**Kick-off: unmanned hydrogen delivery chassis**

Campus and port operators want goods moved between buildings without a driver. They need a four-wheel unmanned delivery chassis with an open deck, running on a hydrogen fuel cell. We plan 100 a year.

**Load:** 300 kg in three standard 600 x 400 x 320 mm crates, loaded by hand from the side; deck no higher than 600 mm. Operators add nets and lockers without drilling.

**Size:** at most 1600 x 900 x 1000 mm with the wheels straight. The outer deck corner must turn within a 2.5 m radius. Ground clearance is 80 mm laden. The loaded vehicle rides a 500 kg tail lift.

**Driving:** 15 km/h on the level, which is the pace of the site lanes; laden up 1:12 access ramps 10 m long; 80 km between fills. It is driven by hand remote, by itself or over the cellular network.

**Power:** an 800 W fuel cell and a 48 V main supply, filled at 350 bar through the standard H35 nozzle (ISO 17268).

**Safety:** if power is lost it stops within 6 m from 15 km/h on the level, and holds laden on the ramp. A bystander can stop it by hand without bending down. One person can push it when it is dead. The hydrogen cylinder stays put in a 10 g knock.

**Surroundings:** outdoors on paved ground, in rain and tyre spray.

**Cost:** works cost up to EUR 9,000 each, and no more than EUR 25,000 of tooling in all.

**Who makes it:** we are a light-vehicle builder with machining, sheet metal, welding, painting and assembly. Outside firms offer castings and forgings of every kind, plastics moulding and printing, gears, springs, electronics and stock vehicle parts.

## Design

**1. What a laden vehicle asks of its wheels**

I design for 150 kg empty and 450 kg laden: 4.41 kN, or 1.10 kN a wheel, doubled over a bump. With 1.5 % rolling resistance the drag is 66 N. At 15 km/h that is 66 x 4.2 = 280 W. The 1:12 ramp adds 368 N. On 460 mm tyres this makes 434 x 0.23 = 100 N m at the axle.

**2. A small stack and a buffer battery**

Taking the ramp at 10.8 km/h needs 434 x 3 = 1.3 kW, more than the 800 W stack gives. A stack sized for the ramp would idle elsewhere. So the stack covers the average through a boost converter, and a 48 V, 15 Ah battery rated 60 A covers the peaks.

**3. Hydrogen between the axles, not on the deck**

The side rails leave 740 mm. A 182 mm cylinder along one side of the deck would leave 558 mm, room for only two of the three crates. The cylinder therefore lies crosswise under the deck in a box 270 mm wide, beside the stack. Below 240 mm the box narrows to 160 mm for the electrics, under a closed shelf. The tyres set the width: on its way to full lock a front tyre passes about 16 mm from the wall.

Air enters by a filtered grille in the right cover, crosses the bay and the stack, and leaves through the rear wall under a spray hood. A leak sensor hangs at the stack's inlet. Steel plates stop the cylinder at both ends; saddles and straps hold it down.

**4. One geared motor, a differential and one holding brake**

Two direct-drive hub motors would need 50 N m each on the ramp, and brakes to hold 368 x 0.23 = 85 N m between them. One 500 W motor with two helical stages, 16:85 and 15:68, gives 24.1:1.

- Speed: 4200 / 24.1 = 174 rpm, 15.1 km/h, with the field weakened.
- Torque: 36 N m rated and 108 N m peak, against the 100 N m needed.
- Holding: an 8 N m spring-applied brake on the motor gives 193 N m at the axle, against 85 N m.
- Teeth: that brake puts 42.5 N m on the countershaft, 2.7 kN at the 15.5 mm pitch radius. Over 18 mm of module 2 with form factor 0.3, this is about 250 MPa, which calls for case-hardened 16MnCr5.

A pull knob at the tail lifts the brake for pushing. Two 130 mm drum brakes, pulled by a 1000 N actuator, do the everyday stopping. The actuator locks itself, so brakes that are on when power fails would stay on. A 6 mm hexagon socket in its underside lets it be wound back by hand.

**5. Steered front wheels**

Skid steering would save the linkage. But four tyres at 0.7 grip, 405 mm from the middle, resist with 1250 N m. Over the 684 mm track that is 1.8 kN a side, or 420 N m at each side's wheels. It loses to a rack.

With 50 mm of rack travel each way, the inner wheel turns 34 degrees and the outer 29. If a kerb keeps the wheels from rolling, steering at a standstill takes about 69 N m at each kingpin, as the wheel plane stands 82 mm outside it. That needs 25 to 27 N m at the 17 mm pinion, before friction. The worm gear motor gives 25 N m rated and 50 N m peak, and the worm holds the angle unpowered. A dead vehicle would thus keep the angle at which power failed, so the motor's tail, which faces the front, has a 6 mm hexagon socket too. By hand it takes 27 / 30 = 0.9 N m before the worm's losses, and 14 turns from full lock to straight.

**6. Leaf springs that also locate the axles**

Coil springs would need links and their brackets. Four bought leaf springs do both jobs. At 90 N/mm the payload sinks them 736 / 90 = 8 mm, leaving 7 mm to the rubber buffers.

The front beam is S355 tube, 48 x 3 mm. A 2.2 kN bump acts 212 mm outside the spring: 468 N m / 4490 mm³ = 104 MPa, and about three times that at the edge of the drain hole. In the front hubs the outer 6204 bearing carries 1.10 x 39 / 45 = 0.95 kN standing.

**7. A steel ladder below, slotted aluminium above**

The frame is S235 tube, 50 x 40 x 3 mm. If the whole payload stood at mid-length, each of eight spring mounts would take 368 N: 368 x (168 + 660) = 305 N m a rail, about 55 MPa across the drain hole. Over a bump the hole's edge would then see some 300 MPa and yield locally. Three crates spread over 1200 mm leave 305 - 736 x 0.3 = 84 N m, or some 80 MPa at that edge, so the load has to be spread.

Welded side rails would have to be drilled for nets. Sawn 30 x 30 mm profile with 8 mm slots takes swing-in nuts anywhere and needs no tooling. The tall posts leave 550 mm between them, and 470 mm between their brackets, so a crate goes in 400 mm side first and slides along the deck.

**8. Stop and signals**

A mushroom button on each cross rail, about 700 mm up, drops the contactor, holding brake, both supply valves and stack relay together. With one at the tail alone, someone in front of the vehicle couldn't reach it. The two stand on opposite sides and are wired in series: at the control board's plug, one core of each lead is joined to the other's. The control board speaks CAN to the drives, converter and battery. The antenna stands at the tail.

**Making, at 100 a year**

- Frame: tube sawn, plates laser cut, all MIG welded; the closed tubes have drain holes.
- Box: 2 mm 5052, laser cut and folded. The front wall is separate, since so deep a trough won't pass our press brake.
- Gear case and cover: sand-cast A356 with at least 2 degree draft. Die-casting tools would break the tooling limit.
- Differential carrier and front hubs: sand-cast ductile iron, turned.
- Rims: cast A356, turned at the bead seats.
- Gears: turned, hobbed, hardened and ground.
- Bought: tyres, leaf springs, brake plates with shoes, bevel gears, ball joints, motors, battery, converters, cylinder and valves.

**Cables and pipes**

- Glands carry leads from the electrics bay to the gas bay and both axles, with slack for spring travel.
- The tail loom is tied along the right frame rail, the front stop button's lead along the left one.
- Fill and relief lines are 6 mm stainless tube; the relief ends at the tail.
- Purged gas goes into the fans' exhaust.

**Assembly and service**

1. Weld and paint the frame; fit actuator, antenna and switches.
2. Bolt on the deck, then the side rails as one unit.
3. Build the power box and hang it under the deck; add the hood.
4. Hang both finished axles by their spring bolts.
5. Close the box covers and fit the wheels.

The left cover gives access to fuses and control board, the right one to the battery. The filter comes out with the grille. One 6 mm T-handle key fits the hand sockets of brake actuator and steering motor; it is handed over with the switch key.

**Check against the brief**

- Payload and crates: met with the crates spread along the deck; 1340 x 740 mm between the rails, 352 mm under the top rails.
- Deck height: met, 518 of 600 mm.
- Fixing without drilling: met with swing-in nuts, as the slots' ends are closed.
- Size: met, 1400 x 806 x 900 mm over screw heads, within 1600 x 900 x 1000 mm. At full lock the front tyres span about 960 mm, so doorways must be taken straight.
- Turning: met, about 2.2 of 2.5 m at the deck corner. The tyres scrub somewhat, as the inner wheel turns only 5 degrees further.
- Clearance: not shown. Standing laden it has about 95 mm under the floor screws, of which the tyres may take 15 mm by flattening; to be measured. Hard on the buffers it drops to about 74 mm. If the 80 mm must hold there too, which is to be asked of the buyer, the electrics bay's floor must rise.
- Tail lift: not shown. I estimate the pieces at 156 kg without cables, oil and gas, so the 150 kg is likely to be overrun. That leaves 44 kg of the 500 for these, nets and lockers; to be weighed.
- 15 km/h: on the limit, to be tested. The gearing gives 15.1 km/h on the free tyre radius, and a little less once the laden tyres flatten: 1.9 mm off the rolling radius brings it below 15. The motor therefore needs a higher top speed, as longer gearing would take torque from the ramp.
- Ramp: not shown. Peak torque is 108 against 100 N m, or 103 N m if it comes to 465 kg laden, which leaves little for starting off on the slope. Motor and controller need more peak torque; motor heating to be tested. Rated torque climbs only 2 %, so long hills are out.
- Range: to be tested. 9 litres hold about 0.22 kg, some 3.2 kWh after the stack; at 30 Wh/km that is about 100 km.
- 48 V supply: met, by the 48 V battery and its bus.
- 800 W: to be tested. About 870 W of heat at a 15 K rise needs 0.048 m³/s, or 8 m/s through 60 cm² of outlet slots. This is the narrowest opening in the box walls. At a flow factor of 0.6 it costs some 107 Pa, or 5 W of air power, before filter and stack. Two 6 W fans hardly give that, so they must be stronger or the slots larger.
- H35 filling: receptacle fitted; room for the nozzle in the 75 mm opening to be tested.
- Stop on power loss: worked out at 4.7 m plus brake delay; to be tested. Holding: met, up to 19 %.
- Hand stop: met at 698 mm, hand height for most adults, at the front and at the tail.
- Pushing: effort to be tested. The knob lifts the holding brake, and the 6 mm key winds the drum brakes off from below the tail and sets the front wheels from the front. The wheels can't be steered while one pushes: for each change of direction one has to stop and turn the key again. Whether that will do is a question for the buyer; if not, the steering needs a clutch at the pinion. On the ramp the laden vehicle pulls downhill with some 300 N once the knob is out, so recovery there is still to be worked out.
- 10 g on the cylinder: met for the end plates, about 200 MPa across the neck plate's hole in S355; straps to be tested, and the box's four hangers to be worked out for the same knock.
- Hand remote: receiver fitted; reception to be tested, as the vehicle shades the antenna toward the front.
- Self-driving and cellular driving: missed. Computer and modem are fitted, but the model has no camera or scanner. Still to be worked out are how many it takes, where on the rails they see past the load, their leads, and whether the 15 W computer keeps up with them.
- Rain and spray: to be tested.
- Cost and tooling: not costed; both have to be before release. Sawn profile, folded sheet, sand casting and stock running gear serve them.

design.py (build123d, millimetres) builds the pieces and their assembly, and ends with product, the parts list, where each made piece names the folder of its shop programs. Its other words: bodies: what moves as one, the first standing still; joins: how the copies of a body hold; joints: a tree, each at 0 in the pose drawn; stops: copies that meet at the end of a range; loops: pins that close a linkage; couples: gears, screws, belts and cables; rolls: how it runs on the floor; springs: their two ends; cables: drawn only; order: each copy with the way it comes from, and how far; show: about six seconds of the product at work; along: threaded on before the wire is fixed; bends: pressed aside as the other moves; carries: the load of its use; yearly: how many are made in a year; spec: the ratings, loads, sizes and flows of such a product; drives: what moves each axis; tools: tool points with their payload. Part 1 of 5:

FILE: design.py
"""Four-wheel unmanned delivery chassis with a hydrogen fuel cell. The steered end is toward -x, the left side toward -y."""

from math import acos, atan, atan2, cos, degrees, hypot, pi, radians, sin, sqrt, tan

from build123d import *


LENGTH, WIDTH, HEIGHT = 1400, 800, 900
ENDS = SIDES = (-1, 1)
CORNERS = [(e, s) for e in ENDS for s in SIDES]  # front left, front right, rear left, rear right
CLEAR = {3: 3.4, 4: 4.5, 5: 5.5, 6: 6.6, 8: 9, 10: 10.5, 12: 12.5, 16: 16.5}
PITCH = {3: 0.5, 4: 0.7, 5: 0.8, 6: 1, 8: 1.25, 10: 1.5, 12: 1.75, 16: 2}
CLINCH_HOLE, STANDOFF_HOLE = 6.4, 4.2  # M5 clinch nut, M3 clinch stand-off
CENTRE_D, THREADS = 3, {4: 7, 6: 12, 8: 14, 16: 14}  # centre holes; depths of blind threads in the housings
EDGE_BREAK = 0.3  # on the cut edges that a hand meets
END_FLOAT = 0.2  # of a shaft between two ball bearings
TIGHT = 0.005  # on the radius of a shaft in a ball bearing (k5); a housing is twice as tight (N7)
BEARINGS = {6002: (15, 32, 9), 6003: (17, 35, 10), 6004: (20, 42, 12), 6005: (25, 47, 12), 6204: (20, 47, 14), 6205: (25, 52, 15)}
SEAT_D = {number: outside - 4 * TIGHT for number, (_, outside, _) in BEARINGS.items()}

# Ladder frame
FRAME_TOP, TUBE_W, TUBE_H, TUBE_WALL = 500, 50, 40, 3
FRAME_UNDER, FRAME_END, SPRING_Y = FRAME_TOP - TUBE_H, 698, 130
RAIL_LENGTH, END_LENGTH, CROSS_LENGTH = 2 * (FRAME_END - TUBE_W), 2 * SPRING_Y + TUBE_W, 2 * SPRING_Y - TUBE_W
CROSS_X, VENT_D = (-280, 280, 470), 6
TAB_LEG, TAB_WALL, TAB_HOLE = 30, 3, 18
PEDESTAL_H, PEDESTAL_LENGTH, PEDESTAL_WALL = 120, 60, 4
CABLE_TIE_X, CABLE_TIE_W, CABLE_TIE_T, LOOM_Y, LOOM_Z, LOOM_R = (330, 550), 4.8, 1.2, 99, 454, 6

# Deck
DECK_PROFILE_W, DECK_PROFILE_H, PORT_X, PORT_D, PORT_THREAD = 30, 15, 10, 4.2, 14
SHEET, SHEET_R, DECK_T, DECK_R = 2, 2, 3, 4
DECK_TOP = FRAME_TOP + DECK_PROFILE_H + DECK_T
BEARER_LENGTH, BOX_BEARER_X = WIDTH - 2 * DECK_PROFILE_W, 155
BEARER_X = (-510, -290, -BOX_BEARER_X, BOX_BEARER_X, 290, 510)  # on both sides of each tyre's crown
LIP_H, LIP_HALF, RELIEF, DECK_CORNER_R = 15, 326, 3, 2

# Side rails: 30 x 30 profile, slot 8
PROFILE, SLOT_W, SLOT_LIP, SLOT_DEPTH, CORE_D = 30, 8.2, 2.2, 9, 6.8
RAIL_Y, POST_X, CORNER_X = (WIDTH - PROFILE) / 2, 290, (LENGTH - PROFILE) / 2
SHOULDER_Z, SLOPE = 655, 45
MITRE = PROFILE / 2 * tan(radians(SLOPE / 2))
KNEE_Z, TOP_Z = SHOULDER_Z - MITRE, HEIGHT - PROFILE / 2
TOP_HALF = CORNER_X - (TOP_Z - KNEE_Z) / tan(radians(SLOPE))
SLOPE_LENGTH = (TOP_Z - KNEE_Z) / sin(radians(SLOPE))
POST_LENGTH, CROSS_RAIL_LENGTH, CROSS_RAIL_Z = HEIGHT - PROFILE - DECK_TOP, WIDTH - 2 * PROFILE, 627
BRACKET_W, BRACKET_BASE, BRACKET_RIB = 28, 4, 3
CORNER_LEG, CORNER_HOLE, OBTUSE_LEG, OBTUSE_HOLE = 40, 24, 65, 40
PILOT, PILOT_X, PILOT_PLAY = (6, 8, 2), 10, 0.2  # the locating tab on each leg of a bracket

# Emergency stops, on top of both cross rails; the front one is the rear one turned about
STOP_Y, STOP_BOX, STOP_EAR_T, STOP_SCREW_Y, STOP_HEAD_D, STOP_HEAD_H = 290, (64, 30, 34), 4, 40, 30, 22
DECK_GLANDS = [(e * 652, e * 352) for e in ENDS]

# Wheels: 4.00-10 tyres on 10 x 3.00 rims, four M10 on a 100 circle
AXLE_X, WHEEL_Y, TYRE_R, TYRE_W = 405, 342, 230, 112
BEAD_R, FLANGE_R, WELL_R, BEAD_HALF, RIM_HALF = 126.6, 140.5, 112, 38, 46
BEAD_SEAT_W, BEAD_TAPER, HUMP_W, HUMP_R, WELL_HALF, FLANGE_ROUND = 13, 5, 4, 127, 8, 6  # tubeless contour of ISO 4249-3
MOUNT_Z, DISC_Z, DISC_R, WHEEL_PCD, SPOKES = -6, 8, 62, 100, 10
SPIGOT_D, CAP_D, CAP_FLANGE_D, CAP_TOP, VALVE_D, VALVE_ANGLE, VALVE_CSK_D = 58, 62, 68, 50, 11.5, 18, 17
TREAD_GROOVES, GROOVE_W, GROOVE_DEPTH, SIPES, SIPE_W = (-21, 0, 21), 3.5, 5, 120, 1.5
CAP_FLANGE_T, CAP_RECESS = 2, 2.2  # the rim seats on the hub, not on the cap

# Leaf springs and shackles
LEAF_W, LEAF_T, LEAF_FLAT, BUSH_D, BUSH_LENGTH, SLEEVE_D, BUSH_PLAY = 45, 5, 40, 24, 50, 16, 0.2
SHACKLE_X, SHACKLE_Z, SHACKLE_LENGTH, SHACKLE_LEAN, SHACKLE_W, PLATE_T = 660, 428, 64, 16, 36, 5
EYE_X, EYE_Z = SHACKLE_X + SHACKLE_LENGTH * sin(radians(SHACKLE_LEAN)), SHACKLE_Z - SHACKLE_LENGTH * cos(radians(SHACKLE_LEAN))
PIVOT_X, PIVOT_Z = 168, 370
EYE_TUBE_D, EYE_PLATE_Y = 32, 14
AXLE_D, AXLE_WALL, SEAT_TOP, SEAT_LENGTH, SEAT_TOE, SEAT_T, CENTRE_BOLT_D = 48, 3, 42, 52, 10, 3, 12
U_ROD, U_TOP, U_THREAD, U_Y, CLAMP_SIZE, CLAMP_T, CENTRE_NUT_ROOM = 8, 74, 30, 28, 80, 8, 16
BUFFER_D, BUFFER_H, BUFFER_STUD = 40, 35, 20  # 15 clear of the spring plate unladen
U_R, CLAMP_Z = (AXLE_D + U_ROD) / 2, SEAT_TOP + 2 * LEAF_T

# Kingpins and front hubs
KINGPIN_Y, KINGPIN_D, KNUCKLE_HALF, KNUCKLE_D, KNUCKLE_T, KNUCKLE_FRONT = 260, 16, 32, 76, 36, 22
KINGPIN_BUSH_D, KINGPIN_BUSH_LENGTH, THRUST_T, KINGPIN_NECK_BORE = 20, 16, 3, 12.1
FORK_T, FORK_R, FORK_W, FORK_THROAT, FORK_GAP, EAR_R = 8, 10, 60, 34, 35.4, 22
BEAM_LENGTH = 2 * (KINGPIN_Y - FORK_THROAT - FORK_T)
HUB_Y, HUB_LENGTH, HUB_FLANGE_D, HUB_FLANGE_T, WASHER_T, STUB_END_Y = 296, 59, 124, 12, 4, 381
ARM_AHEAD, ARM_OUT, ARM_T, ARM_EYE_R, ARM_HALF, ARM_UNDER, ARM_TOP, ARM_FOOT_T, ARM_SCREW_Z = 96, 31, 12, 13, 15, -32, 22, 14, 11
TONGUE_W, TONGUE_H = 6, 3  # keys the arm to the knuckle

RACK_X, RACK_Z, RACK_D, RACK_TRAVEL, BOOT_D = -492, 180, 22, 50, 52
RACK_MODULE, PINION_TEETH, RACK_PITCH_LINE, RACK_GAPS, STEERING_LOCK = 2, 17, 9, 19, 166
PINION_R = RACK_MODULE * PINION_TEETH / 2
PINION_X = RACK_PITCH_LINE + PINION_R
HOUSING_FRONT, HOUSING_REAR, HOUSING_HALF_W, HOUSING_HALF_H, HOUSING_CHAMFER, HOUSING_CHIN, HOUSING_BORE = -45, 54, 42, 34, 24, 23, 30
SLEEVE_END, SLEEVE_OD, RACK_BUSH_D, RACK_BUSH_LENGTH, RACK_STOP_T = 96, 36, 26, 16, 2
RACK_HALF = SLEEVE_END + RACK_STOP_T + RACK_TRAVEL
BALL_Y, BALL_D, ROD_END_W, ROD_END_LENGTH = RACK_HALF + 14, 18, 14, 43
TIE_DX, TIE_DY = -AXLE_X - ARM_AHEAD - RACK_X, KINGPIN_Y + ARM_OUT - BALL_Y
TIE_LENGTH = hypot(TIE_DX, TIE_DY)
ROD_SPACER_H = TYRE_R + ARM_UNDER - RACK_Z - ROD_END_W / 2
GEARBOX_SCREWS = [(PINION_X + x, y) for x in (-22, 22) for y in (-33, 33)]
GEARBOX_H, SENSOR_SCREW_Y, YOKE_D, YOKE_LENGTH, YOKE_SPRING_LENGTH = 55, 26, 14, 10, 13
RACK_SCREWS = [(y, z) for y in (-28, 28) for z in (-20, 4)]
RACK_BRACKET_T, RACK_BRACKET_HALF, RACK_BRACKET_Z = 4, 50, (-32, 82)

# Rear axle (in the gear case z lies along the axle from the split face, x points to the motor and y up)
FINAL = dict(module=2, pinion=15, wheel=68, centres=86)
FIRST = dict(module=1.25, pinion=16, wheel=85, centres=65)
CASE_TILT = 2 * 360 / FINAL["wheel"]  # nose down by two teeth, which takes the motor out of the leaf spring's way
BACKLASH, COUNTER_X, INPUT_X = 0.1, FINAL["centres"], FINAL["centres"] + FIRST["centres"]
FINAL_Z, COUNTER_PINION_Z, COUNTER_GEAR_Z, INPUT_PINION_Z = (10, 28), (7, 31), (34, 49), (30, 53)
GEAR_RATIO = FINAL["wheel"] / FINAL["pinion"] * FIRST["wheel"] / FIRST["pinion"]
SEAT_Z, PAD_Z, CEILING_Z, CEILING_T, CASE_WALL, CASE_FLANGE_T, COVER_T, DRAFT, CAST_R = 53, 76, 52, 11, 6, 12, 9, 2, 3
CAVITY_R, CASE_SCREW_R, CASE_FLANGE_R = (76, 50), (89, 63), (97, 71)  # round the axle, round the input shaft
SEAL_Z, AXLE_SEAL_D, INPUT_SEAL_D, SEAL_W = 66, 40, 30, 7
COVER_BOSS_H, ANVIL_D, ANVIL_LEAD = 18, 28, 1  # the cover's bores let an anvil back the inner rings while the gear shafts are pressed in
TUBE_SCREWS = [(x, y) for x in (-36, 36) for y in (-20, 20)]
MOTOR_SCREWS = [(x, y) for x in (-31, 31) for y in (-31, 31)]
OIL_PLUGS, PLUG_WASHER_T = [(0, -68), (-56, -39), (66, 44)], 1  # drain, level, breather
MOTOR_D, MOTOR_LENGTH, TANG_D, TANG_FLATS, TANG_END = 112, 100, 14, 10, 92
MOTOR_RPM, MOTOR_TOP_RPM, HOLDING_D, HOLDING_LENGTH, RELEASE_R = 3000, 4200, 96, 42, 62  # the holding brake, and the reach of its release lever
APEX_Z, BEVEL_MODULE, BEVEL_TEETH, BEVEL_BACK, CARRIER_BORE, CARRIER_D, CARRIER_PCD, CROSS_PIN_D = -19, 2.5, 16, 26, 58.2, 75, 82, 10
CROSS_PIN_LENGTH, OIL_HOLE_D, CIRCLIP_T, CIRCLIP_GROOVE = 70, 12, 2.5, (72, 2.65)  # groove for DIN 471: diameter, width
SHAFT_D, SHAFT_HEX, HEX_LENGTH, SHAFT_INSET = 17, 14, 12, 15.5
TUBE_FLANGE_D, TUBE_FLANGE_T, TUBE_END_Y, BACKPLATE_PCD, BACKPLATE_T = 100, 8, 262, 78, 4
AXLE_TUBE_LENGTH = TUBE_END_Y - PAD_Z - TUBE_FLANGE_T
DRUM_BORE, DRUM_D, DRUM_WEB, DRUM_SEAT_D, DRUM_KEY_Y, CAM_R, LEVER_LENGTH, LEVER_Y = 130, 144, 12, 22, 341, 58, 42, 280

# Brake actuator and its bracket
BRACKET_X, BRACKET_HALF, BRACKET_DROP, BRACKET_T = (448, 674), 68, 56, 3
ACTUATOR_X, ACTUATOR_LENGTH, ACTUATOR_SIZE, BRAKE_STROKE, BRAKE_CABLE_Y = 520, 110, 40, 15, 26
CABLE_YOKE_T, CABLE_STUD_LENGTH, CABLE_STUD_OUT, SHEATH_FLOOR, SHEATH_THREAD = 6, 35, 15, 3, 14
ACTUATOR_Z, SWITCH_Y, SWITCH_Z = FRAME_UNDER - BRACKET_T - ACTUATOR_SIZE / 2, 45, 430
ACTUATOR_SCREWS = [(ACTUATOR_X + x, y) for x in (15, 95) for y in (-12, 12)]
HAND_KEY = (6, 8)  # flats and depth of the sockets by which brake actuator and steering motor are turned without power

# Power box: a wide gas bay over a narrow electrics bay
BOX_HALF, GAS_HALF, GAS_TOP, SHELF_Z, BAY_HALF, BAY_FLOOR, BAY_FLANGE, COVER_FLANGE = 395, 135, 498, 240, 80, 105, 108, 110
WALL_TOE = 86
COVER_SCREWS = [(x, z) for x in (-120, 120) for z in (298, 467)] + [(0, 467)]
BAY_SCREWS = [(x, y) for x in (-96, 96) for y in (-330, -110, 110, 330)]
HANGER_Y, HANGER_W, HANGER_T, HANGER_FOOT, HANGER_DROP, HANGER_SCREW_Z = 358, 35, 3, 34, 110, (415, 460)
EARTH_Y, EARTH_Z = -368, 264
SHELF_GLANDS = [(-60, y) for y in (-250, -283, -316, -349)]
WALL_GLANDS = [(-1, 80, 205), (1, 130, 216), (1, 162, 216), (1, 194, 216), (1, 226, 216), (-1, 130, 216)]  # wall, y, z
VENTS = [(-190, 263), (-212, 412)]  # y and z of the purge line and the relief line
LID_TOP, LID_FLANGE, LID_SCREW_Y, LID_SCREW_Z, LID_LIP_TOP = 454, 24, (-305, 0, 305), 441, 480
DRAINS, DRAIN_D = [(120, y) for y in (-300, 0, 300)], 6
OUTLET_Y, OUTLET_W, OUTLET_SLOTS = -314, 68, 13
HOOD_Y, HOOD_DEPTH, HOOD_HALF, HOOD_FOOT, HOOD_NOTCH = (-365, -271), 30, 84, 20, 10  # over the air outlet
FILLER_X, FILLER_Z, FILLER_HOLE = 68, 284, 75
SEAL_FRAME_T, SEAL_FRAME_W, FOAM_T, FOAM_SQUEEZE = 6, 10, 4, 1.2
INLET_X, INLET_Z, INLET_CUT, GRILLE, GRILLE_T, GRILLE_WALL, GRILLE_DEPTH, FILTER_T = -44, 383, 124, 150, 3, 2, 24, 10  # in the right cover
# Cased units in the electrics bay: length, width, height; the wall they hang on (0: the floor) and their y.
# The fuses, and all that the gas bay's leads plug into, lie at the left mouth
UNITS = {
    "Battery": ((260, 120, 85), 0, 255),
    "Fuse block": ((110, 60, 26), 1, -328),
    "Stack relay": ((44, 44, 30), 1, -242),
    "Contactor": ((58, 50, 44), 0, -145),
    "Drive controller": ((150, 85, 36), 1, 22),
    "Boost converter": ((150, 85, 36), 1, -135),
    "Computer": ((110, 85, 32), -1, -180),
    "Steering controller": ((100, 70, 32), -1, 12),
    "Low-voltage converter": ((75, 70, 32), -1, -82),
    "Radio receiver": ((44, 32, 14), -1, -362),
}
UNIT_Z, UNIT_INSET, SOCKET_H, SOCKET_PITCH = 172, 9, 6, 18
BOARD_SIZE, BOARD_T, BOARD_Y, BOARD_INSET, STANDOFF_H, PLUG_PITCH, PLUG_ROW = (190, 90), 2.0, -290, 5, 8, 16, 35
BOARD_HOLES = [(x * (BOARD_SIZE[0] / 2 - BOARD_INSET), y * (BOARD_SIZE[1] / 2 - BOARD_INSET)) for x, y in CORNERS]
PLUG_ROWS = {
    1: ("purge", "fan 1", "fan 2", "gas valve", "tank valve", "stack relay", "contactor", "holding brake", "stop", "supply"),
    -1: ("receiver", "leak", "pressure", "thermistor", "converter", "battery", "steering", "drive", "computer", "actuator"),
}
BOARD_PLUGS = {name: ((k - (len(row) - 1) / 2) * PLUG_PITCH, side * PLUG_ROW) for side, row in PLUG_ROWS.items() for k, name in enumerate(row)}

# Fuel-cell stack and hydrogen cylinder
STACK_X, STACK_Y, MOUNT_H, END_PLATE, CELLS, CELL_PITCH, CELL_W, FOIL_T = 25, -320, 15, (80, 140, 14), 60, 2.5, 110, 1
PACK_H = CELLS * CELL_PITCH
STACK_Z = SHELF_Z + SHEET + MOUNT_H
STACK_H = 2 * END_PLATE[2] + 4 * FOIL_T + PACK_H
TIE_RODS = [(x, y) for x in (-28, 28) for y in (-62, 62)]
STACK_DOWELS, STACK_DOWEL_D, STACK_DOWEL_HALF = [(s * 22, -s * 42) for s in SIDES], 4, 6
STACK_FEET = [(x, y) for x in (-30, 30) for y in (-36, 36)]
O_RING, O_RING_ROOM = (11, 2.5), 16.6  # squeezed to the two foils that it lies in, by 20%
OVERHANG, COLLECTOR_PORT_D, TAB_W, TAB_COVER = 3, 20, 20, (22, 26, 12)  # the insulator stands out past the collector, outside and in the ports
VALVE_THREAD, VALVE_DEPTH, DUCT_D, PORT_DEPTH = (8, 1), 9, 5, 10
PORT_Y, MANIFOLD_D, POCKET_DEPTH, POCKET_R, TAB_REACH, SHROUD_SCREW_Y = 42, 8, 8, 4.5, 14, 47
FAN, FAN_T, FAN_HOLES, SHROUD_DEPTH, SHROUD_WALL, SHROUD_EAR = 80, 25, 71.5, 40, 2.5, 6
TANK_D, TANK_LENGTH, TANK_Z, TANK_NECK_Y = 182, 550, 345, -198  # 9 litres
NECK_D, NECK_LENGTH, PAD_D, PAD_T, PAD_SQUEEZE = 34, 24, 60, 4, 1
# The plates at the cylinder's two ends: thickness, bend radius, lower and upper edge, flange, heights of the screws
NECK_PLATE = dict(t=5, r=10, z=(305, 385), flange=42, screws=(320, 370))
DOME_GUARD = dict(t=4, r=8, z=(256, 390), flange=38, screws=(276, 370))
NECK_PLATE_Y, GUARD_Y = TANK_NECK_Y + NECK_LENGTH - PAD_T + PAD_SQUEEZE, TANK_NECK_Y + TANK_LENGTH + PAD_T - PAD_SQUEEZE  # their faces toward it
SADDLE_Y, SADDLE_W, SADDLE_T, SADDLE_TOP, SADDLE_FOOT_X, STRAP_SCREW_X, STRAP_T = (-70, 240), 240, 20, 335, 62, 109, 1.5
LEAK_SENSOR, LEAK_X, LEAK_Y = (56, 32, 18), -80, -300  # under the lid, where all the bay's air goes into the stack


def on(point, z=(0, 0, 1), x=None):
    """A place at point with its z axis, and its x axis if that matters."""
    return Location(Plane(origin=point, z_dir=z, x_dir=x))


def polar(radius, angle, centre=(0, 0)):
    return centre[0] + radius * cos(radians(angle)), centre[1] + radius * sin(radians(angle))


def bolt_circle(diameter, count, start=0):
    return [polar(diameter / 2, start + 360 * k / count) for k in range(count)]


def chamfered(profile):
    """The corners of a closed profile; a third number at a corner is its chamfer."""
    points = []
    for before, here, after in zip(profile[-1:] + profile[:-1], profile, profile[1:] + profile[:1]):
        if len(here) == 2:
            points.append(here)
            continue
        for other in (before, after):
            share = here[2] / hypot(other[0] - here[0], other[1] - here[1])
            points.append((here[0] + (other[0] - here[0]) * share, here[1] + (other[1] - here[1]) * share))
    return points


def outline(points, plane=Plane.XY):
    """A polygon, anticlockwise in its plane."""
    area = sum(a[0] * b[1] - a[1] * b[0] for a, b in zip(points, points[1:] + points[:1]))
    with BuildSketch(plane) as sketch:
        Polygon(*(points if area > 0 else points[::-1]), align=None)
    return sketch.sketch


def half_section(profile):
    """The face that a round piece is revolved from: (radius, z) corners."""
    return outline(chamfered(profile), Plane.XZ)


def ring(bore, outside, z0, z1, edge=0.0):
    """The profile of a plain ring, with a lead-in on all four edges."""
    return [(r / 2, z, edge) if edge and r else (r / 2, z) for r, z in ((bore, z0), (outside, z0), (outside, z1), (bore, z1))]


def folded(points, thickness, radius, plane=Plane.XZ):
    """The section of a bent sheet along its middle line, with the inside radius given."""
    with BuildSketch(plane) as sketch:
        with BuildLine():
            FilletPolyline(*points, radius=radius + thickness / 2)
        trace(line_width=thickness)
    return sketch.sketch


def hull(first, second, r1, r2, plane=Plane.XY):
    """Two circles and their common tangents."""
    way = degrees(atan2(second[1] - first[1], second[0] - first[0]))
    lean = degrees(acos((r1 - r2) / hypot(second[0] - first[0], second[1] - first[1])))
    with BuildSketch(plane) as sketch:
        with BuildLine():
            a = ThreePointArc(polar(r1, way + lean, first), polar(r1, way + 180, first), polar(r1, way - lean, first))
            b = ThreePointArc(polar(r2, way - lean, second), polar(r2, way, second), polar(r2, way + lean, second))
            Line(a @ 1, b @ 0)
            Line(b @ 1, a @ 0)
        make_face()
    return sketch.sketch


def hexagon(flats, z=0):
    with BuildSketch(Plane.XY.offset(z)) as sketch:
        RegularPolygon(flats / 2, 6, major_radius=False)
    return sketch.sketch


def drilled(d, depth, thread=0, thread_depth=0):
    """The profile of a blind hole below z = 0, with the drill's point, and its thread at the major diameter."""
    mouth = [(thread / 2, 0), (thread / 2, -thread_depth), (d / 2, -thread_depth)] if thread else [(d / 2, 0)]
    return [(0, 0), *mouth, (d / 2, -depth), (0, -depth - d / 2 / tan(radians(70)))]


def centre_hole(z, way):
    """The two corners of a shaft's centre hole, from the end face inward; way is the side on which the shaft ends."""
    return [(CENTRE_D / 2, z), (0, z - way * CENTRE_D / 2 / tan(radians(30)))]


def led_in(d, z0, z1, lead=0.5):
    """The profile of a bore from its mouth at z0, with a lead-in, to z1."""
    return [(0, z0), (d / 2 + lead, z0), (d / 2, z0 + (lead if z1 > z0 else -lead)), (d / 2, z1)]


def tapped(size, depth):
    """A blind tapped hole as a tool: drilled three pitches deeper than its thread."""
    with BuildPart() as hole:
        revolve(half_section(drilled(round(size - PITCH[size] + 0.01, 1), depth + 3 * PITCH[size], size, depth)), Axis.Z)
    return hole.part


def helix_angle(stage):
    return degrees(acos(stage["module"] * (stage["pinion"] + stage["wheel"]) / (2 * stage["centres"])))


def flank(module, teeth, helix, backlash, radius):
    """Half the angle that an involute tooth covers at that radius."""
    pitch_r, pressure = module * teeth / 2 / cos(radians(helix)), atan(tan(radians(20)) / cos(radians(helix)))
    here = acos(min(pitch_r * cos(pressure) / radius, 1))
    return degrees(pi / 2 / teeth - backlash / 2 / pitch_r + tan(pressure) - pressure - tan(here) + here)


def tip_radius(module, teeth, helix=0.0):
    return module * teeth / 2 / cos(radians(helix)) + module


def gear_teeth(module, teeth, span, helix=0.0):
    """An involute wheel from span[0] to span[1] along z, right-handed if helix is positive, with a tooth on +x at mid-width."""
    tip = tip_radius(module, teeth, helix)
    root, width = tip - 2.25 * module, span[1] - span[0]
    twist = degrees(width * tan(radians(helix)) / (tip - module))
    radii = [root + (tip - root) * k for k in (0, 0.14, 0.35, 0.6, 0.8, 1)]
    halves = [flank(module, teeth, helix, BACKLASH, r) + degrees(0.13 * module / root) * (r == root) for r in radii]
    with BuildSketch(Plane.XY.offset(span[0])) as sketch:
        with BuildLine():
            for k in range(teeth):
                middle, step = 360 * k / teeth - twist / 2, 360 / teeth
                rising = [polar(r, middle - h) for r, h in zip(radii, halves)]
                falling = [polar(r, middle + h) for r, h in zip(radii, halves)][::-1]
                Spline(*rising)
                ThreePointArc(rising[-1], polar(tip, middle), falling[0])
                Spline(*falling)
                ThreePointArc(falling[-1], polar(root, middle + step / 2), polar(root, middle + step - halves[0]))
        make_face()
    face = sketch.sketch.face()
    return Solid.extrude_linear_with_rotation(face, (0, 0, span[0]), (0, 0, width), twist) if helix else Solid.extrude(face, (0, 0, width))


UP, DOWN = (Align.CENTER, Align.CENTER, Align.MIN), (Align.CENTER, Align.CENTER, Align.MAX)
CUT = Mode.SUBTRACT


# ---------------------------------------------------------------- standard parts

HEX_FLATS, KEY_SIZE = {5: 8, 6: 10, 8: 13, 10: 16, 12: 18, 16: 24}, {3: 2.5, 4: 3, 5: 4, 6: 5, 8: 6, 10: 8}


def shank(d, length):
    return [(d / 2, 0), (d / 2, -length, min(0.6, 0.12 * d)), (0, -length)]


def make_cap_screw(d, length):
    head = {4: 7, 5: 8.5, 6: 10, 8: 13, 10: 16}[d]
    with BuildPart() as screw:
        revolve(half_section([(0, d), (head / 2, d, d / 12), (head / 2, 0), *shank(d, length)]), Axis.Z)
        extrude(hexagon(KEY_SIZE[d], d), -0.55 * d, mode=CUT)
    return screw.part


def make_button_screw(d, length):
    head, high = {3: 5.7, 4: 7.6, 5: 9.5, 6: 10.5}[d], 0.55 * d
    with BuildPart() as screw:
        revolve(half_section([(0, high), (0.22 * head, high), (0.42 * head, 0.5 * high), (head / 2, 0.15 * high), (head / 2, 0), *shank(d, length)]), Axis.Z)
        extrude(hexagon(0.62 * d, high), -0.6 * high, mode=CUT)
    return screw.part


def make_tapping_screw(d=3.5, length=13):
    with BuildPart() as screw:
        revolve(half_section([(0, 2.9), (3.3, 2.9, 1.1), (3.3, 0), (d / 2, 0), (d / 2, 2.8 - length), (0.35, -length), (0, -length)]), Axis.Z)
    return screw.part


def make_hex_bolt(d, length):
    with BuildPart() as bolt:
        extrude(hexagon(HEX_FLATS[d]), 0.64 * d)
        revolve(half_section([(0, 0), *shank(d, length)]), Axis.Z)
    return bolt.part


def make_flange_bolt(d=10, length=25):
    with BuildPart() as bolt:
        extrude(hexagon(14), 9)
        revolve(half_section([(0, 2.6), (7, 2.6), (10.5, 1.2), (10.5, 0), *shank(d, length)]), Axis.Z)
    return bolt.part


def make_nut(d, high, collar=0.0):
    """A hexagon nut; a locknut has a collar for its nylon ring."""
    with BuildPart() as nut:
        extrude(hexagon(HEX_FLATS[d]), high)
        if collar:
            Cylinder(0.46 * HEX_FLATS[d], high + collar, align=UP)
        Hole(d / 2)
    return nut.part


def make_ring(bore, outside, width, edge=0.0):
    """Washers, seals, spacers, sleeves and bearing rings."""
    with BuildPart() as part:
        revolve(half_section(ring(bore, outside, 0, width, edge)), Axis.Z)
    return part.part


def make_o_ring(bore, cord):
    with BuildPart() as seal:
        Torus((bore + cord) / 2, cord / 2)
    return seal.part


def make_circlip(groove_d, thickness):
    """DIN 471, about z = 0, with its gap toward +y."""
    with BuildPart() as clip:
        with BuildSketch():
            with Locations((0, -1.5)):
                Circle(groove_d / 2 + 5.5)
            with Locations(*[(s * 7, groove_d / 2 + 3.4) for s in SIDES]):
                Circle(4)
                Circle(1.5, mode=CUT)
            Circle(groove_d / 2, mode=CUT)
            Rectangle(7, groove_d, align=(Align.CENTER, Align.MIN), mode=CUT)
        extrude(amount=thickness / 2, both=True)
    return clip.part


def make_grease_nipple():
    """DIN 71412 A, M6 x 1."""
    with BuildPart() as nipple:
        revolve(half_section([(0, 10), (3.25, 10, 1.2), (3.25, 7, 0.8), (2.2, 6), (2.2, 3), (3, 3), *shank(6, 6)]), Axis.Z)
        extrude(hexagon(7), 3)
    return nipple.part


def make_bearing_ring(number, outer):
    bore, outside, width = BEARINGS[number]
    race = bore + 0.32 * (outside - bore)
    return make_ring(race + 0.1, outside, width, 0.3) if outer else make_ring(bore, race, width, 0.3)


def make_clinch_nut():
    with BuildPart() as nut:
        revolve(half_section([(2.5, -0.9), (CLINCH_HOLE / 2, -0.9), (CLINCH_HOLE / 2, 0), (4.35, 0), (4.35, 2), (2.5, 2)]), Axis.Z)
    return nut.part


def make_set_screw(d, length):
    with BuildPart() as screw:
        revolve(half_section([(0, 0), *shank(d, length)]), Axis.Z)
        extrude(hexagon(d / 2), -0.39 * length, mode=CUT)
    return screw.part


def make_threaded_rod(d, length):
    with BuildPart() as rod:
        revolve(half_section([(0, 0), *shank(d, length)]), Axis.Z)
    return rod.part


def make_key(size, length):
    """A DIN 6885 A parallel key along z, standing out toward +x."""
    with BuildPart() as key:
        with BuildSketch(Plane.YZ):
            SlotOverall(length, size, rotation=90)
        extrude(amount=size)
    return key.part


def make_gland():
    with BuildPart() as gland:
        revolve(half_section([(0, -8), (8, -8), (8, 0), (7.6, 0), (7.6, 5.5), (10.6, 5.5), (10.6, 19), (7.6, 25), (0, 25)]), Axis.Z)
        extrude(hexagon(19), 3.5)
        Hole(5)
    return gland.part


def make_slot_nut():
    """An M6 nut for slot 8; its shoulders bear at z = 0, and a sprung ball on the slot's floor keeps it where it is put."""
    half = [(3.9, 1.8), (3.9, 0), (6.5, 0), (6.5, -3), (5, -4.5)]
    with BuildPart() as nut:
        extrude(outline(half + [(-y, z) for y, z in half[::-1]], Plane.YZ), 8, both=True)
        with Locations((5.5, 0, SLOT_LIP - SLOT_DEPTH)):
            Cone(1, 2, 2.3, align=UP)
        Hole(3)
    return nut.part


def make_bracket(angle, leg, hole):
    """A die-cast bracket for 30 x 30 profile: two legs with a tab each and two ribs, its corner at the origin and one leg along x."""
    base, inner = BRACKET_BASE, polar(BRACKET_BASE / sin(radians(angle / 2)), angle / 2)
    tip, normal = polar(leg, angle), polar(1, angle - 90)
    toe = (tip[0] + base * normal[0], tip[1] + base * normal[1])
    with BuildPart() as bracket:
        extrude(outline([(0, 0), (leg, 0), (leg, base + 1), (toe[0] + normal[0], toe[1] + normal[1]), tip], Plane.XZ), BRACKET_W / 2, both=True)
        extrude(outline([inner, (leg + 1, base), (leg + 1, leg), polar(leg + 1, angle, inner)], Plane.XZ), BRACKET_W / 2 - BRACKET_RIB, both=True, mode=CUT)
        with Locations(*bracket_seats(angle, hole)):
            Cylinder(CLEAR[6] / 2, base, align=UP, mode=CUT)
        with Locations(*bracket_seats(angle, PILOT_X)):
            Box(*PILOT, align=DOWN)
    return bracket.part


def bracket_seats(angle, hole):
    """Where a bracket's two screws meet the profiles: z out of the face, x along the slot."""
    along, normal = polar(1, angle), polar(1, angle - 90)
    return on((hole, 0, 0), x=(1, 0, 0)), on((hole * along[0], 0, hole * along[1]), (normal[0], 0, normal[1]), (along[0], 0, along[1]))


# ---------------------------------------------------------------- ladder frame


def make_box_tube(length, w=TUBE_W, h=TUBE_H, wall=TUBE_WALL, vents=()):
    """Rectangular steel tube along x, with drain holes in its underside."""
    with BuildPart() as tube:
        with BuildSketch(Plane.YZ):
            RectangleRounded(w, h, wall + 1)
            RectangleRounded(w - 2 * wall, h - 2 * wall, 1, mode=CUT)
        extrude(amount=length / 2, both=True)
        for x in vents:
            with Locations((x, 0, -h / 2)):
                Cylinder(VENT_D / 2, 2 * wall + 2, mode=CUT)
    return tube.part


def make_frame_rail():
    return make_box_tube(RAIL_LENGTH, vents=(0,))


def make_frame_end():
    return make_box_tube(END_LENGTH)


def make_cross_member():
    return make_box_tube(CROSS_LENGTH, vents=(0,))


def make_bump_pedestal():
    with BuildPart() as pedestal:
        add(make_box_tube(PEDESTAL_LENGTH, h=PEDESTAL_H, wall=PEDESTAL_WALL))
        Cylinder(CLEAR[8] / 2, PEDESTAL_H, align=DOWN, mode=CUT)
    return pedestal.part


def make_deck_tab():
    """Angle steel along x, its heel on the axis."""
    with BuildPart() as tab:
        extrude(outline([(0, 0), (TAB_LEG, 0), (TAB_LEG, TAB_WALL), (TAB_WALL, TAB_WALL), (TAB_WALL, TAB_LEG), (0, TAB_LEG)], Plane.YZ), TAB_LEG / 2, both=True)
        with Locations((0, TAB_HOLE)):
            Hole(CLEAR[6] / 2)
    return tab.part


def make_hanger_plate():
    """One cheek of a spring's fixed eye, with the bolt at the origin."""
    top = FRAME_UNDER + 28 - PIVOT_Z
    with BuildPart() as plate:
        with BuildSketch():
            with BuildLine():
                Polyline((22, -4), (76, top - 28), (76, top), (8, top), (8, top - 36), (-22, 4))
                ThreePointArc((-22, 4), (-4, -22), (22, -4))
            make_face()
            Circle(CLEAR[10] / 2, mode=CUT)
        extrude(amount=PLATE_T)
    return plate.part


def make_eye_plate():
    """Carries a shackle's eye tube under the frame."""
    top, r = FRAME_UNDER - SHACKLE_Z, EYE_TUBE_D / 2 + 7
    with BuildPart() as plate:
        with BuildSketch():
            with BuildLine():
                Polyline((r, 0), (r + 5, top), (-r - 5, top), (-r, 0))
                ThreePointArc((-r, 0), (0, -r), (r, 0))
            make_face()
            Circle(EYE_TUBE_D / 2 + 0.1, mode=CUT)
        extrude(amount=PLATE_T)
    return plate.part


EYE_TUBE = ring(BUSH_D, EYE_TUBE_D, 0, LEAF_W, 0.5)


def make_turned(profile):
    with BuildPart() as part:
        revolve(half_section(profile), Axis.Z)
    return part.part


def make_eye_tube():
    return make_turned(EYE_TUBE)


def make_actuator_bracket():
    """Hangs under the rear of the frame: brake cables at its front; brake release, antenna and key switch at its back."""
    (front, rear), t = BRACKET_X, BRACKET_T
    with BuildPart() as bracket:
        extrude(folded([(front + t / 2, -BRACKET_DROP), (front + t / 2, -t / 2), (rear - t / 2, -t / 2), (rear - t / 2, -BRACKET_DROP)], t, t), BRACKET_HALF, both=True)
        with Locations(*ACTUATOR_SCREWS):
            Hole(CLEAR[5] / 2)
        with Locations(*[on((front, s * BRAKE_CABLE_Y, ACTUATOR_Z - FRAME_UNDER), (1, 0, 0)) for s in SIDES]):
            Cylinder(CLEAR[8] / 2, t, align=UP, mode=CUT)
        with Locations(*[on((rear, s * SWITCH_Y, SWITCH_Z - FRAME_UNDER), (-1, 0, 0)) for s in SIDES]):
            Cylinder(CLEAR[16] / 2, t, align=UP, mode=CUT)
        with Locations(on((rear, 0, SWITCH_Z - FRAME_UNDER), (-1, 0, 0))):
            Cylinder(CLEAR[12] / 2, t, align=UP, mode=CUT)
    return bracket.part


def make_cable_bush():
    """Takes the thrust of a brake cable's sheath; only the wire passes its M8 stud."""
    with BuildPart() as bush:
        extrude(hexagon(HEX_FLATS[8]), 12)
        revolve(half_section([(0, 0), *shank(8, SHEATH_THREAD)]), Axis.Z)
        Hole(1.3)
        with Locations((0, 0, SHEATH_FLOOR)):
            Cylinder(2.6, 12, align=UP, mode=CUT)
    return bush.part


def make_cable_tie():
    """Round a frame rail, which lies on z, and what runs along its lower left corner."""
    with BuildSketch() as inside:
        RectangleRounded(TUBE_W, TUBE_H, TUBE_WALL + 1)
        loom, r = (LOOM_Y - SPRING_Y, LOOM_Z - FRAME_UNDER - TUBE_H / 2), TUBE_WALL + 1
        corners = [(r - TUBE_W / 2, TUBE_H / 2 - r), (TUBE_W / 2 - r, r - TUBE_H / 2)]
        add([hull(loom, corner, LOOM_R, r) for corner in corners] + [outline([loom, *corners])])
    with BuildPart() as tie:
        with BuildSketch():
            add(inside.sketch)
            offset(amount=CABLE_TIE_T)
            add(inside.sketch, mode=CUT)
            with Locations((0, -TUBE_H / 2 - 6.5)):
                Rectangle(7, 5)
        extrude(amount=CABLE_TIE_W / 2, both=True)
    return tie.part


# ---------------------------------------------------------------- deck and side rails


def slot(face, half):
    """A slot 8 under the face at y = face; its chamber is 2 x half wide."""
    side = [(SLOT_W / 2, face + 1), (SLOT_W / 2, face - SLOT_LIP), (half, face - SLOT_LIP), (half, face - 5.2), (half - 3.8, face - SLOT_DEPTH)]
    return side + [(-x, y) for x, y in side[::-1]]


def rail_section():
    with BuildSketch() as section:
        RectangleRounded(PROFILE, PROFILE, 2)
        with PolarLocations(0, 4):
            Polygon(*slot(PROFILE / 2, 8.2)[::-1], align=None, mode=CUT)
        Circle(CORE_D / 2, mode=CUT)
        with GridLocations(23.2, 23.2, 2, 2):
            RectangleRounded(3.6, 3.6, 0.8, mode=CUT)
    return section.sketch


def deck_section():
    with BuildSketch() as section:
        RectangleRounded(DECK_PROFILE_W, DECK_PROFILE_H, 1)
        Polygon(*slot(DECK_PROFILE_H / 2, 7)[::-1], align=None, mode=CUT)
        with GridLocations(2 * PORT_X, 0, 2, 1):
            Circle(PORT_D / 2, mode=CUT)
    return section.sketch


def make_rail(length, start=0.0, end=0.0):
    """30 x 30 profile from x = 0 to length on its centre line; a mitre leaves the +y side the longer one."""
    with BuildPart() as rail:
        extrude(Plane.YZ.offset(-PROFILE) * rail_section(), length + 2 * PROFILE)
        split(bisect_by=Plane((0, 0, 0), z_dir=(*polar(1, start), 0)))
        split(bisect_by=Plane((length, 0, 0), z_dir=(*polar(1, 180 - end), 0)))
    return rail.part


def make_top_rail():
    return make_rail(2 * TOP_HALF, SLOPE / 2, SLOPE / 2)


def make_sloping_rail():
    return make_rail(SLOPE_LENGTH, SLOPE / 2, SLOPE / 2)


def make_corner_post():
    return make_rail(KNEE_Z - DECK_TOP, 0, SLOPE / 2)


def make_tall_post():
    return make_rail(POST_LENGTH)


def make_cross_rail():
    return make_rail(CROSS_RAIL_LENGTH)


SIDE_HOLES_X = [x + s * PORT_X for x in (-CORNER_X, *BEARER_X, CORNER_X) for s in SIDES]


def make_deck_side():
    with BuildPart() as side:
        extrude(Plane.YZ * deck_section(), LENGTH / 2, both=True)
        with Locations(*[on((x, 0, 0), (0, 1, 0)) for x in SIDE_HOLES_X]):
            Cylinder(CLEAR[5] / 2, DECK_PROFILE_W, mode=CUT)
    return side.part


def make_deck_bearer():
    with BuildPart() as bearer:
        extrude(Plane.YZ * deck_section(), BEARER_LENGTH / 2, both=True)
        with Locations(*[on((e * BEARER_LENGTH / 2, s * PORT_X, 0), (e, 0, 0)) for e, s in CORNERS]):
            Cylinder(2.5, PORT_THREAD, align=DOWN, mode=CUT)  # M5
    return bearer.part


def make_deck_sheet():
    edge, root = LENGTH / 2 - DECK_T / 2, LENGTH / 2 - 2 * DECK_T - DECK_R
    with BuildPart() as deck:
        with BuildSketch():
            RectangleRounded(LENGTH, WIDTH, DECK_CORNER_R)
            with GridLocations(LENGTH, 0, 2, 1):
                Rectangle(LENGTH - 2 * root, 2 * (LIP_HALF + RELIEF), mode=CUT)
        extrude(amount=DECK_T)
        extrude(folded([(-edge, DECK_T + LIP_H), (-edge, DECK_T / 2), (edge, DECK_T / 2), (edge, DECK_T + LIP_H)], DECK_T, DECK_R), LIP_HALF, both=True)
        with Locations(*[(seat.position.X, seat.position.Y) for seat, _ in FOOT_SEATS]):
            Hole(CLEAR[6] / 2)
        with Locations(*[Pos(0, 0, -DECK_TOP) * place * Pos(PILOT_X, 0) for place, *_ in FEET]):
            Box(PILOT[0] + 2 * PILOT_PLAY, PILOT[1] + 2 * PILOT_PLAY, DECK_T, align=UP, mode=CUT)
        with Locations(*DECK_GLANDS):
            Hole(CLEAR[16] / 2)
    return deck.part


def make_stop_button():
    """A slim cased emergency stop for 30 mm profile: x lies along the slot, and its cable leaves toward +x."""
    length, width, high = STOP_BOX
    with BuildPart() as button:
        with BuildSketch():
            RectangleRounded(2 * STOP_SCREW_Y + 16, width, 4)
            with GridLocations(2 * STOP_SCREW_Y, 0, 2, 1):
                Circle(CLEAR[6] / 2, mode=CUT)
        extrude(amount=STOP_EAR_T)
        with BuildSketch():
            RectangleRounded(length, width, 4)
        extrude(amount=high)
        top = high + STOP_HEAD_H
        revolve(half_section([(0, high), (11, high), (11, high + 4), (7, high + 4), (7, top - 10), (STOP_HEAD_D / 2, top - 10), (STOP_HEAD_D / 2, top, 4), (0, top)]), Axis.Z)
    return button.part


# ---------------------------------------------------------------- springs


def make_leaf_spring():
    """Two leaves 45 x 5 with rolled eyes and an M8 centre bolt; the axle is at the origin and the shackle toward +x."""
    level, eye_r = SEAT_TOP + 1.5 * LEAF_T, (BUSH_D + LEAF_T) / 2
    eyes = [(PIVOT_X - AXLE_X, PIVOT_Z - TYRE_R), (EYE_X - AXLE_X, EYE_Z - TYRE_R)]
    with BuildPart() as spring:
        with BuildSketch(Plane.XZ):
            with Locations((0, SEAT_TOP + LEAF_T)):
                Rectangle(2 * LEAF_FLAT, 2 * LEAF_T)
            for way, (x, z) in zip(ENDS, eyes):
                run, rise = abs(x) - LEAF_FLAT, z - level
                r = (run**2 + rise**2 - eye_r**2) / (2 * (rise - eye_r))
                sweep, centre = way * degrees(atan2(run, r - rise)), (way * LEAF_FLAT, level + r)
                top, under, helper = r - LEAF_T / 2 + 0.1, r + LEAF_T / 2 - 0.1, r + 1.5 * LEAF_T
                at = lambda radius, share: polar(radius, share * sweep - 90, centre)
                with BuildLine():
                    ThreePointArc(at(top - 0.1, 0), at(top, 0.5), at(top + 0.2, 1))
                    Line(at(top + 0.2, 1), at(under, 1))
                    ThreePointArc(at(under, 1), at(under, 0.8), at(under, 0.6))
                    Line(at(under, 0.6), at(helper, 0.6))
                    ThreePointArc(at(helper, 0.6), at(helper, 0.3), at(helper, 0))
                    Line(at(helper, 0), at(top - 0.1, 0))
                make_face()
            with Locations(*eyes):
                Circle(BUSH_D / 2 + LEAF_T)
                Circle(BUSH_D / 2, mode=CUT)
        extrude(amount=LEAF_W / 2, both=True)
        with Locations((0, 0, SEAT_TOP)):
            Cylinder(CENTRE_BOLT_D / 2, 5, align=DOWN)
        extrude(hexagon(HEX_FLATS[8], CLAMP_Z), 6.5)
        with Locations((0, 0, CLAMP_Z)):
            Cylinder(4, 7.5, align=UP)
    return spring.part


def make_shackle_plate():
    with BuildPart() as plate:
        with BuildSketch():
            SlotCenterToCenter(SHACKLE_LENGTH, SHACKLE_W)
            with GridLocations(SHACKLE_LENGTH, 0, 2, 1):
                Circle(CLEAR[10] / 2, mode=CUT)
        extrude(amount=PLATE_T)
    return plate.part


def make_spring_seat():
    y, top = (LEAF_W - SEAT_T) / 2, SEAT_TOP - SEAT_T / 2
    with BuildPart() as seat:
        extrude(folded([(-y, SEAT_TOE), (-y, top), (y, top), (y, SEAT_TOE)], SEAT_T, SEAT_T, Plane.YZ), SEAT_LENGTH / 2, both=True)
        Cylinder(AXLE_D / 2, 2 * LEAF_W, rotation=(90, 0, 0), mode=CUT)
        Hole(CENTRE_BOLT_D / 2 + 0.25)
    return seat.part


def make_u_bolt():
    with BuildPart() as bolt:
        with BuildLine(Plane.XZ) as path:
            Line((-U_R, U_TOP), (-U_R, 0))
            ThreePointArc((-U_R, 0), (0, -U_R), (U_R, 0))
            Line((U_R, 0), (U_R, U_TOP))
        with BuildSketch(Plane.XY.offset(U_TOP)):
            with Locations((-U_R, 0)):
                Circle(U_ROD / 2)
        sweep(path=path.line)
    return bolt.part


def make_spring_plate():
    with BuildPart() as plate:
        with BuildSketch():
            RectangleRounded(CLAMP_SIZE, CLAMP_SIZE, 8)
            with GridLocations(2 * U_R, 2 * U_Y, 2, 2):
                Circle(CLEAR[8] / 2, mode=CUT)
            Circle(CENTRE_NUT_ROOM / 2, mode=CUT)  # takes the centre bolt's nut
        extrude(amount=CLAMP_T)
    return plate.part


def make_buffer():
    return make_turned([(0, -BUFFER_STUD), (4, -BUFFER_STUD, 0.6), (4, 0), (BUFFER_D / 2, 0), (BUFFER_D / 2 - 3, BUFFER_H, 3), (0, BUFFER_H)])


# ---------------------------------------------------------------- wheels: z points outward from the middle of the tyre

HUMP_FOOT = (BEAD_R - BEAD_SEAT_W * tan(radians(BEAD_TAPER)), BEAD_HALF - BEAD_SEAT_W)
HUMP, WELL_EDGE = (HUMP_R, HUMP_FOOT[1] - HUMP_W), (WELL_R, WELL_HALF)
# One half of the tyre's side, from the well to the flange: each corner with its radius
TYRE_SIDE = [(*WELL_EDGE, 5), (*HUMP, 4), (*HUMP_FOOT, 5), (BEAD_R, BEAD_HALF, 2.5), (FLANGE_R, BEAD_HALF, FLANGE_ROUND)]
SPOKE_SIDE = [(133, -RIM_HALF), (121.5, -38), (120, -24), (107, -11), (106, 10), (120, 24), (121.5, 38), (133, RIM_HALF)]
RIM_BARREL = [(FLANGE_R, RIM_HALF, 1), *[(r, z) for r, z, _ in TYRE_SIDE[::-1]], *[(r, -z) for r, z, _ in TYRE_SIDE], (FLANGE_R, -RIM_HALF, 1), *SPOKE_SIDE]
RIM_DISC = [(CAP_D / 2 + 0.1, DISC_Z, 0.5), (DISC_R - 1, DISC_Z), (DISC_R, MOUNT_Z), (CAP_FLANGE_D / 2 + 0.5, MOUNT_Z), (CAP_FLANGE_D / 2 + 0.5, MOUNT_Z + CAP_RECESS), (CAP_D / 2 + 0.1, MOUNT_Z + CAP_RECESS, 0.5)]
SPOKE_PLAN = [(50, 3), (88, 3), (100, 9), (110, 16), (130, 19)]  # radius and half width at the face
SPOKE_FACE = [(DISC_R - 2, DISC_Z - 1), (90, 28), SPOKE_SIDE[-2]]
SPOKE_BACK = [SPOKE_SIDE[4], (DISC_R - 2, MOUNT_Z + 2)]
VALVE_SEAT = Rot(0, 0, VALVE_ANGLE) * on(((WELL_R + HUMP_R) / 2, 0, (WELL_HALF + HUMP[1]) / 2), (WELL_HALF - HUMP[1], 0, HUMP_R - WELL_R))
VALVE_MOUTH = 6.4  # the wall there; the countersink leaves less than the 4 that a snap-in valve is made for


def spokes(stock=0.0):
    """Ten dished spokes, thin at the hub and flared at the rim, with draft toward the face."""
    plan = lambda grow, z: outline([(r, -w - grow) for r, w in SPOKE_PLAN] + [(r, w + grow) for r, w in SPOKE_PLAN[::-1]], Plane.XY.offset(z))
    with BuildPart() as blade:
        loft([plan(48 * tan(radians(DRAFT)), MOUNT_Z), plan(0, MOUNT_Z + 48)], ruled=True)
        with BuildSketch(Plane.XZ) as dish:
            with BuildLine():
                face = ThreePointArc(*[(r, z + stock) for r, z in SPOKE_FACE])
                Polyline(face @ 1, (123, 37), (122.5, 23), (109, 10), *SPOKE_BACK, face @ 0)
            make_face()
        revolve(dish.sketch.rotate(Axis.Z, -90), Axis.Z, 180, mode=Mode.INTERSECT)
    return [blade.part.rotate(Axis.Z, 360 * k / SPOKES) for k in range(SPOKES)]


def make_rim():
    with BuildPart() as rim:
        with BuildSketch(Plane.XZ) as barrel:
            add(outline(chamfered(RIM_BARREL)))
            for r, z, radius in TYRE_SIDE:
                fillet([corner for corner in barrel.vertices() if hypot(corner.X - r, abs(corner.Y) - z) < 0.01], radius)
        revolve(axis=Axis.Z)
        revolve(half_section(RIM_DISC), Axis.Z)
        add(spokes())
        with Locations(*bolt_circle(WHEEL_PCD, 4, 45)):
            Hole(CLEAR[10] / 2)
        with Locations(VALVE_SEAT):
            Cylinder(VALVE_D / 2, 20, mode=CUT)
        with Locations(VALVE_SEAT * Pos(0, 0, VALVE_MOUTH)):
            Cone(VALVE_D / 2, VALVE_CSK_D / 2, (VALVE_CSK_D - VALVE_D) / 2, align=DOWN, mode=CUT)
            Cone(VALVE_CSK_D / 2, VALVE_CSK_D / 2 + 1, 1, align=UP, mode=CUT)
    return rim.part


def make_tyre():
    half, toe = TYRE_W / 2, BEAD_R - 2.2  # the beads are moulded under size
    with BuildPart() as tyre:
        with BuildSketch(Plane.XZ):
            with BuildLine() as side:
                Polyline((143, 29), (toe, 26), (toe, BEAD_HALF), (FLANGE_R + 1, BEAD_HALF), (FLANGE_R + 3, RIM_HALF))
                ThreePointArc((FLANGE_R + 3, RIM_HALF), (178, half), (212, 49))
                ThreePointArc((212, 49), (221, 43), (226, 34))
                ThreePointArc((143, 29), (178, half - 6), (217, 30))
                mirror(about=Plane.XZ)
                ThreePointArc((226, 34), (TYRE_R, 0), (226, -34))
                ThreePointArc((217, 30), (220, 0), (217, -30))
            make_face()
            with Locations(*[(TYRE_R, z) for z in TREAD_GROOVES]):
                Rectangle(2 * GROOVE_DEPTH, GROOVE_W, mode=CUT)
        revolve(axis=Axis.Z)
        with BuildSketch(Plane.XZ) as sipes:
            for s in SIDES:
                add(outline([(TYRE_R + 1, s * 25), (226, s * 25), (222.5, s * 36), (212, s * 47), (212, s * 52), (TYRE_R + 1, s * 52)]))
                add(outline([(TYRE_R + 1, s * 8), (227, s * 8), (226.5, s * 20), (TYRE_R + 1, s * 20)]))
        cuts = extrude(sipes.sketch, SIPE_W / 2, both=True, mode=Mode.PRIVATE)
        with PolarLocations(0, SIPES):
            add(cuts, mode=CUT)
    return tyre.part


CAP_BORE = SPIGOT_D / 2 + 0.05

CENTRE_CAP = [(CAP_BORE, MOUNT_Z, 0.3), (CAP_FLANGE_D / 2, MOUNT_Z), (CAP_FLANGE_D / 2, MOUNT_Z + CAP_FLANGE_T), (CAP_D / 2, MOUNT_Z + CAP_FLANGE_T), (CAP_D / 2, CAP_TOP, 3), (0, CAP_TOP), (0, CAP_TOP - 4), (CAP_BORE, CAP_TOP - 4, 1)]


def make_centre_cap():
    return make_turned(CENTRE_CAP)


def make_tyre_valve():
    """Its rubber neck is 13 across, and is squeezed into the rim's hole."""
    return make_turned([(0, -3), (8, -3), (8, -0.6), (6.5, -0.6), (6.5, 4.2), (7, 5), (6.5, 8), (4, 16), (4, 30, 1), (0, 30)])


# ---------------------------------------------------------------- front axle


def make_axle_tube(length=AXLE_TUBE_LENGTH):
    return make_ring(AXLE_D - 2 * AXLE_WALL, AXLE_D, length)


def make_front_beam():
    with BuildPart() as beam:
        revolve(half_section(ring(AXLE_D - 2 * AXLE_WALL, AXLE_D, 0, BEAM_LENGTH)), Axis.Z)
        with Locations(on((AXLE_D / 2, 0, BEAM_LENGTH / 2), (1, 0, 0))):
            Cylinder(VENT_D / 2, 4 * AXLE_WALL, mode=CUT)
    return beam.part


def make_kingpin_fork():
    """The kingpin stands on z, and +x points to the wheel."""
    web, ear = -FORK_THROAT - FORK_T / 2, FORK_GAP + FORK_T / 2
    with BuildPart() as fork:
        extrude(folded([(2 * EAR_R, ear), (web, ear), (web, -ear), (2 * EAR_R, -ear)], FORK_T, FORK_R), FORK_W / 2, both=True)
        with BuildSketch():
            with BuildLine():
                Polyline((0, EAR_R), (-20, FORK_W / 2), (-50, FORK_W / 2), (-50, -FORK_W / 2), (-20, -FORK_W / 2), (0, -EAR_R))
                ThreePointArc((0, -EAR_R), (EAR_R, 0), (0, EAR_R))
            make_face()
        extrude(amount=50, both=True, mode=Mode.INTERSECT)
        Cylinder(KINGPIN_D / 2, 50, align=UP, mode=CUT)
        Cylinder(KINGPIN_NECK_BORE / 2, 50, align=DOWN, mode=CUT)
    return fork.part


STUB_SEAT, STUB_END = HUB_Y - KINGPIN_Y, STUB_END_Y - KINGPIN_Y
KNUCKLE = [
    (0, -KNUCKLE_T / 2), (KNUCKLE_D / 2, -KNUCKLE_T / 2, 1), (KNUCKLE_D / 2, KNUCKLE_T / 2, 1), (16, KNUCKLE_T / 2), (14, KNUCKLE_T / 2 + 2), (14, STUB_SEAT), (10, STUB_SEAT),
    (10, STUB_SEAT + HUB_LENGTH - 0.5, 0.5), (8, STUB_SEAT + HUB_LENGTH - 0.5), (8, STUB_END, 1.5), *centre_hole(STUB_END, 1),
]


def cross_bore(d, half):
    """A bore along y with a lead-in at both mouths, as a tool."""
    return make_turned(led_in(d, -half, 0)[:-1] + led_in(d, half, 0)[-2::-1]).rotate(Axis.X, 90)


def make_knuckle():
    """The stub axle lies on z and the kingpin on y; turned over, the left knuckle is the right one."""
    with BuildPart() as knuckle:
        revolve(half_section(KNUCKLE), Axis.Z)
        Box(2 * KNUCKLE_FRONT, 2 * KNUCKLE_HALF, 300, mode=Mode.INTERSECT)
        add(cross_bore(KINGPIN_BUSH_D, KNUCKLE_HALF), mode=CUT)
        with Locations(*[on((KNUCKLE_FRONT, s * ARM_SCREW_Z, 0), (1, 0, 0)) for s in SIDES]):
            Cylinder(5, KNUCKLE_FRONT, align=DOWN, mode=CUT)  # M10
        with Locations((KNUCKLE_FRONT, 0, 0)):
            Box(2 * TONGUE_H, TONGUE_W, KNUCKLE_T + 10, mode=CUT)
        with Locations(on((-KNUCKLE_FRONT, 0, 0), (-1, 0, 0))):
            Cylinder(3, KNUCKLE_FRONT, align=DOWN, mode=CUT)  # M6 for the grease nipple
    return knuckle.part


ARM_ROOT = -KNUCKLE_FRONT - ARM_FOOT_T


def arm_plan(side, back=-KNUCKLE_FRONT):
    """Reaches ahead of the kingpin and out toward the wheel, so that the inner wheel turns further."""
    eye, waist = (-ARM_AHEAD, side * ARM_OUT), (ARM_ROOT - 4, side * ARM_HALF)
    with BuildSketch() as plan:
        with BuildLine():
            nose = ThreePointArc(*[polar(ARM_EYE_R, side * angle, eye) for angle in (65, 150, 240)])
            Polyline(nose @ 1, (ARM_ROOT, -side * ARM_HALF), (back, -side * ARM_HALF), (back, side * ARM_HALF), waist, nose @ 0)
        make_face()
        fillet(plan.vertices().sort_by_distance((*waist, 0))[0], ARM_EYE_R)
    return plan.sketch


def make_steering_arm(side):
    with BuildPart() as arm:
        extrude(Pos(0, 0, ARM_UNDER) * arm_plan(side), ARM_T, dir=(0, 0, 1))
        with Locations((ARM_ROOT, 0, ARM_UNDER)):
            Box(ARM_FOOT_T, 2 * ARM_HALF, ARM_TOP - ARM_UNDER, align=(Align.MIN, Align.CENTER, Align.MIN))
        with Locations((-KNUCKLE_FRONT, 0, 0)):
            Box(2 * (TONGUE_H - 0.2), 2 * ARM_HALF, TONGUE_W - 0.04)
        with Locations((-ARM_AHEAD, side * ARM_OUT)):
            Hole(CLEAR[10] / 2)
        with Locations(*[on((ARM_ROOT, 0, s * ARM_SCREW_Z), (1, 0, 0)) for s in SIDES]):
            Cylinder(CLEAR[10] / 2, ARM_FOOT_T, align=UP, mode=CUT)
    return arm.part


def make_left_steering_arm():
    return make_steering_arm(-1)


def make_right_steering_arm():
    return make_steering_arm(1)


KINGPIN_LENGTH = 2 * FORK_GAP + FORK_T
KINGPIN = [(0, KINGPIN_LENGTH + 6.5), (12, KINGPIN_LENGTH + 6.5, 1), (12, KINGPIN_LENGTH + 0.5), (KINGPIN_D / 2 - 0.02, KINGPIN_LENGTH + 0.5), (KINGPIN_D / 2 - 0.02, 0, 0.5), (6, 0), (6, -25, 1.2), *centre_hole(-25, -1)]
KINGPIN_FLATS = 19


def make_kingpin():
    """Its shoulder, at z = 0, is drawn down on the fork's lower ear by an M12 nut."""
    with BuildPart() as pin:
        revolve(half_section(KINGPIN), Axis.Z)
        Box(30, KINGPIN_FLATS, 300, mode=Mode.INTERSECT)
    return pin.part
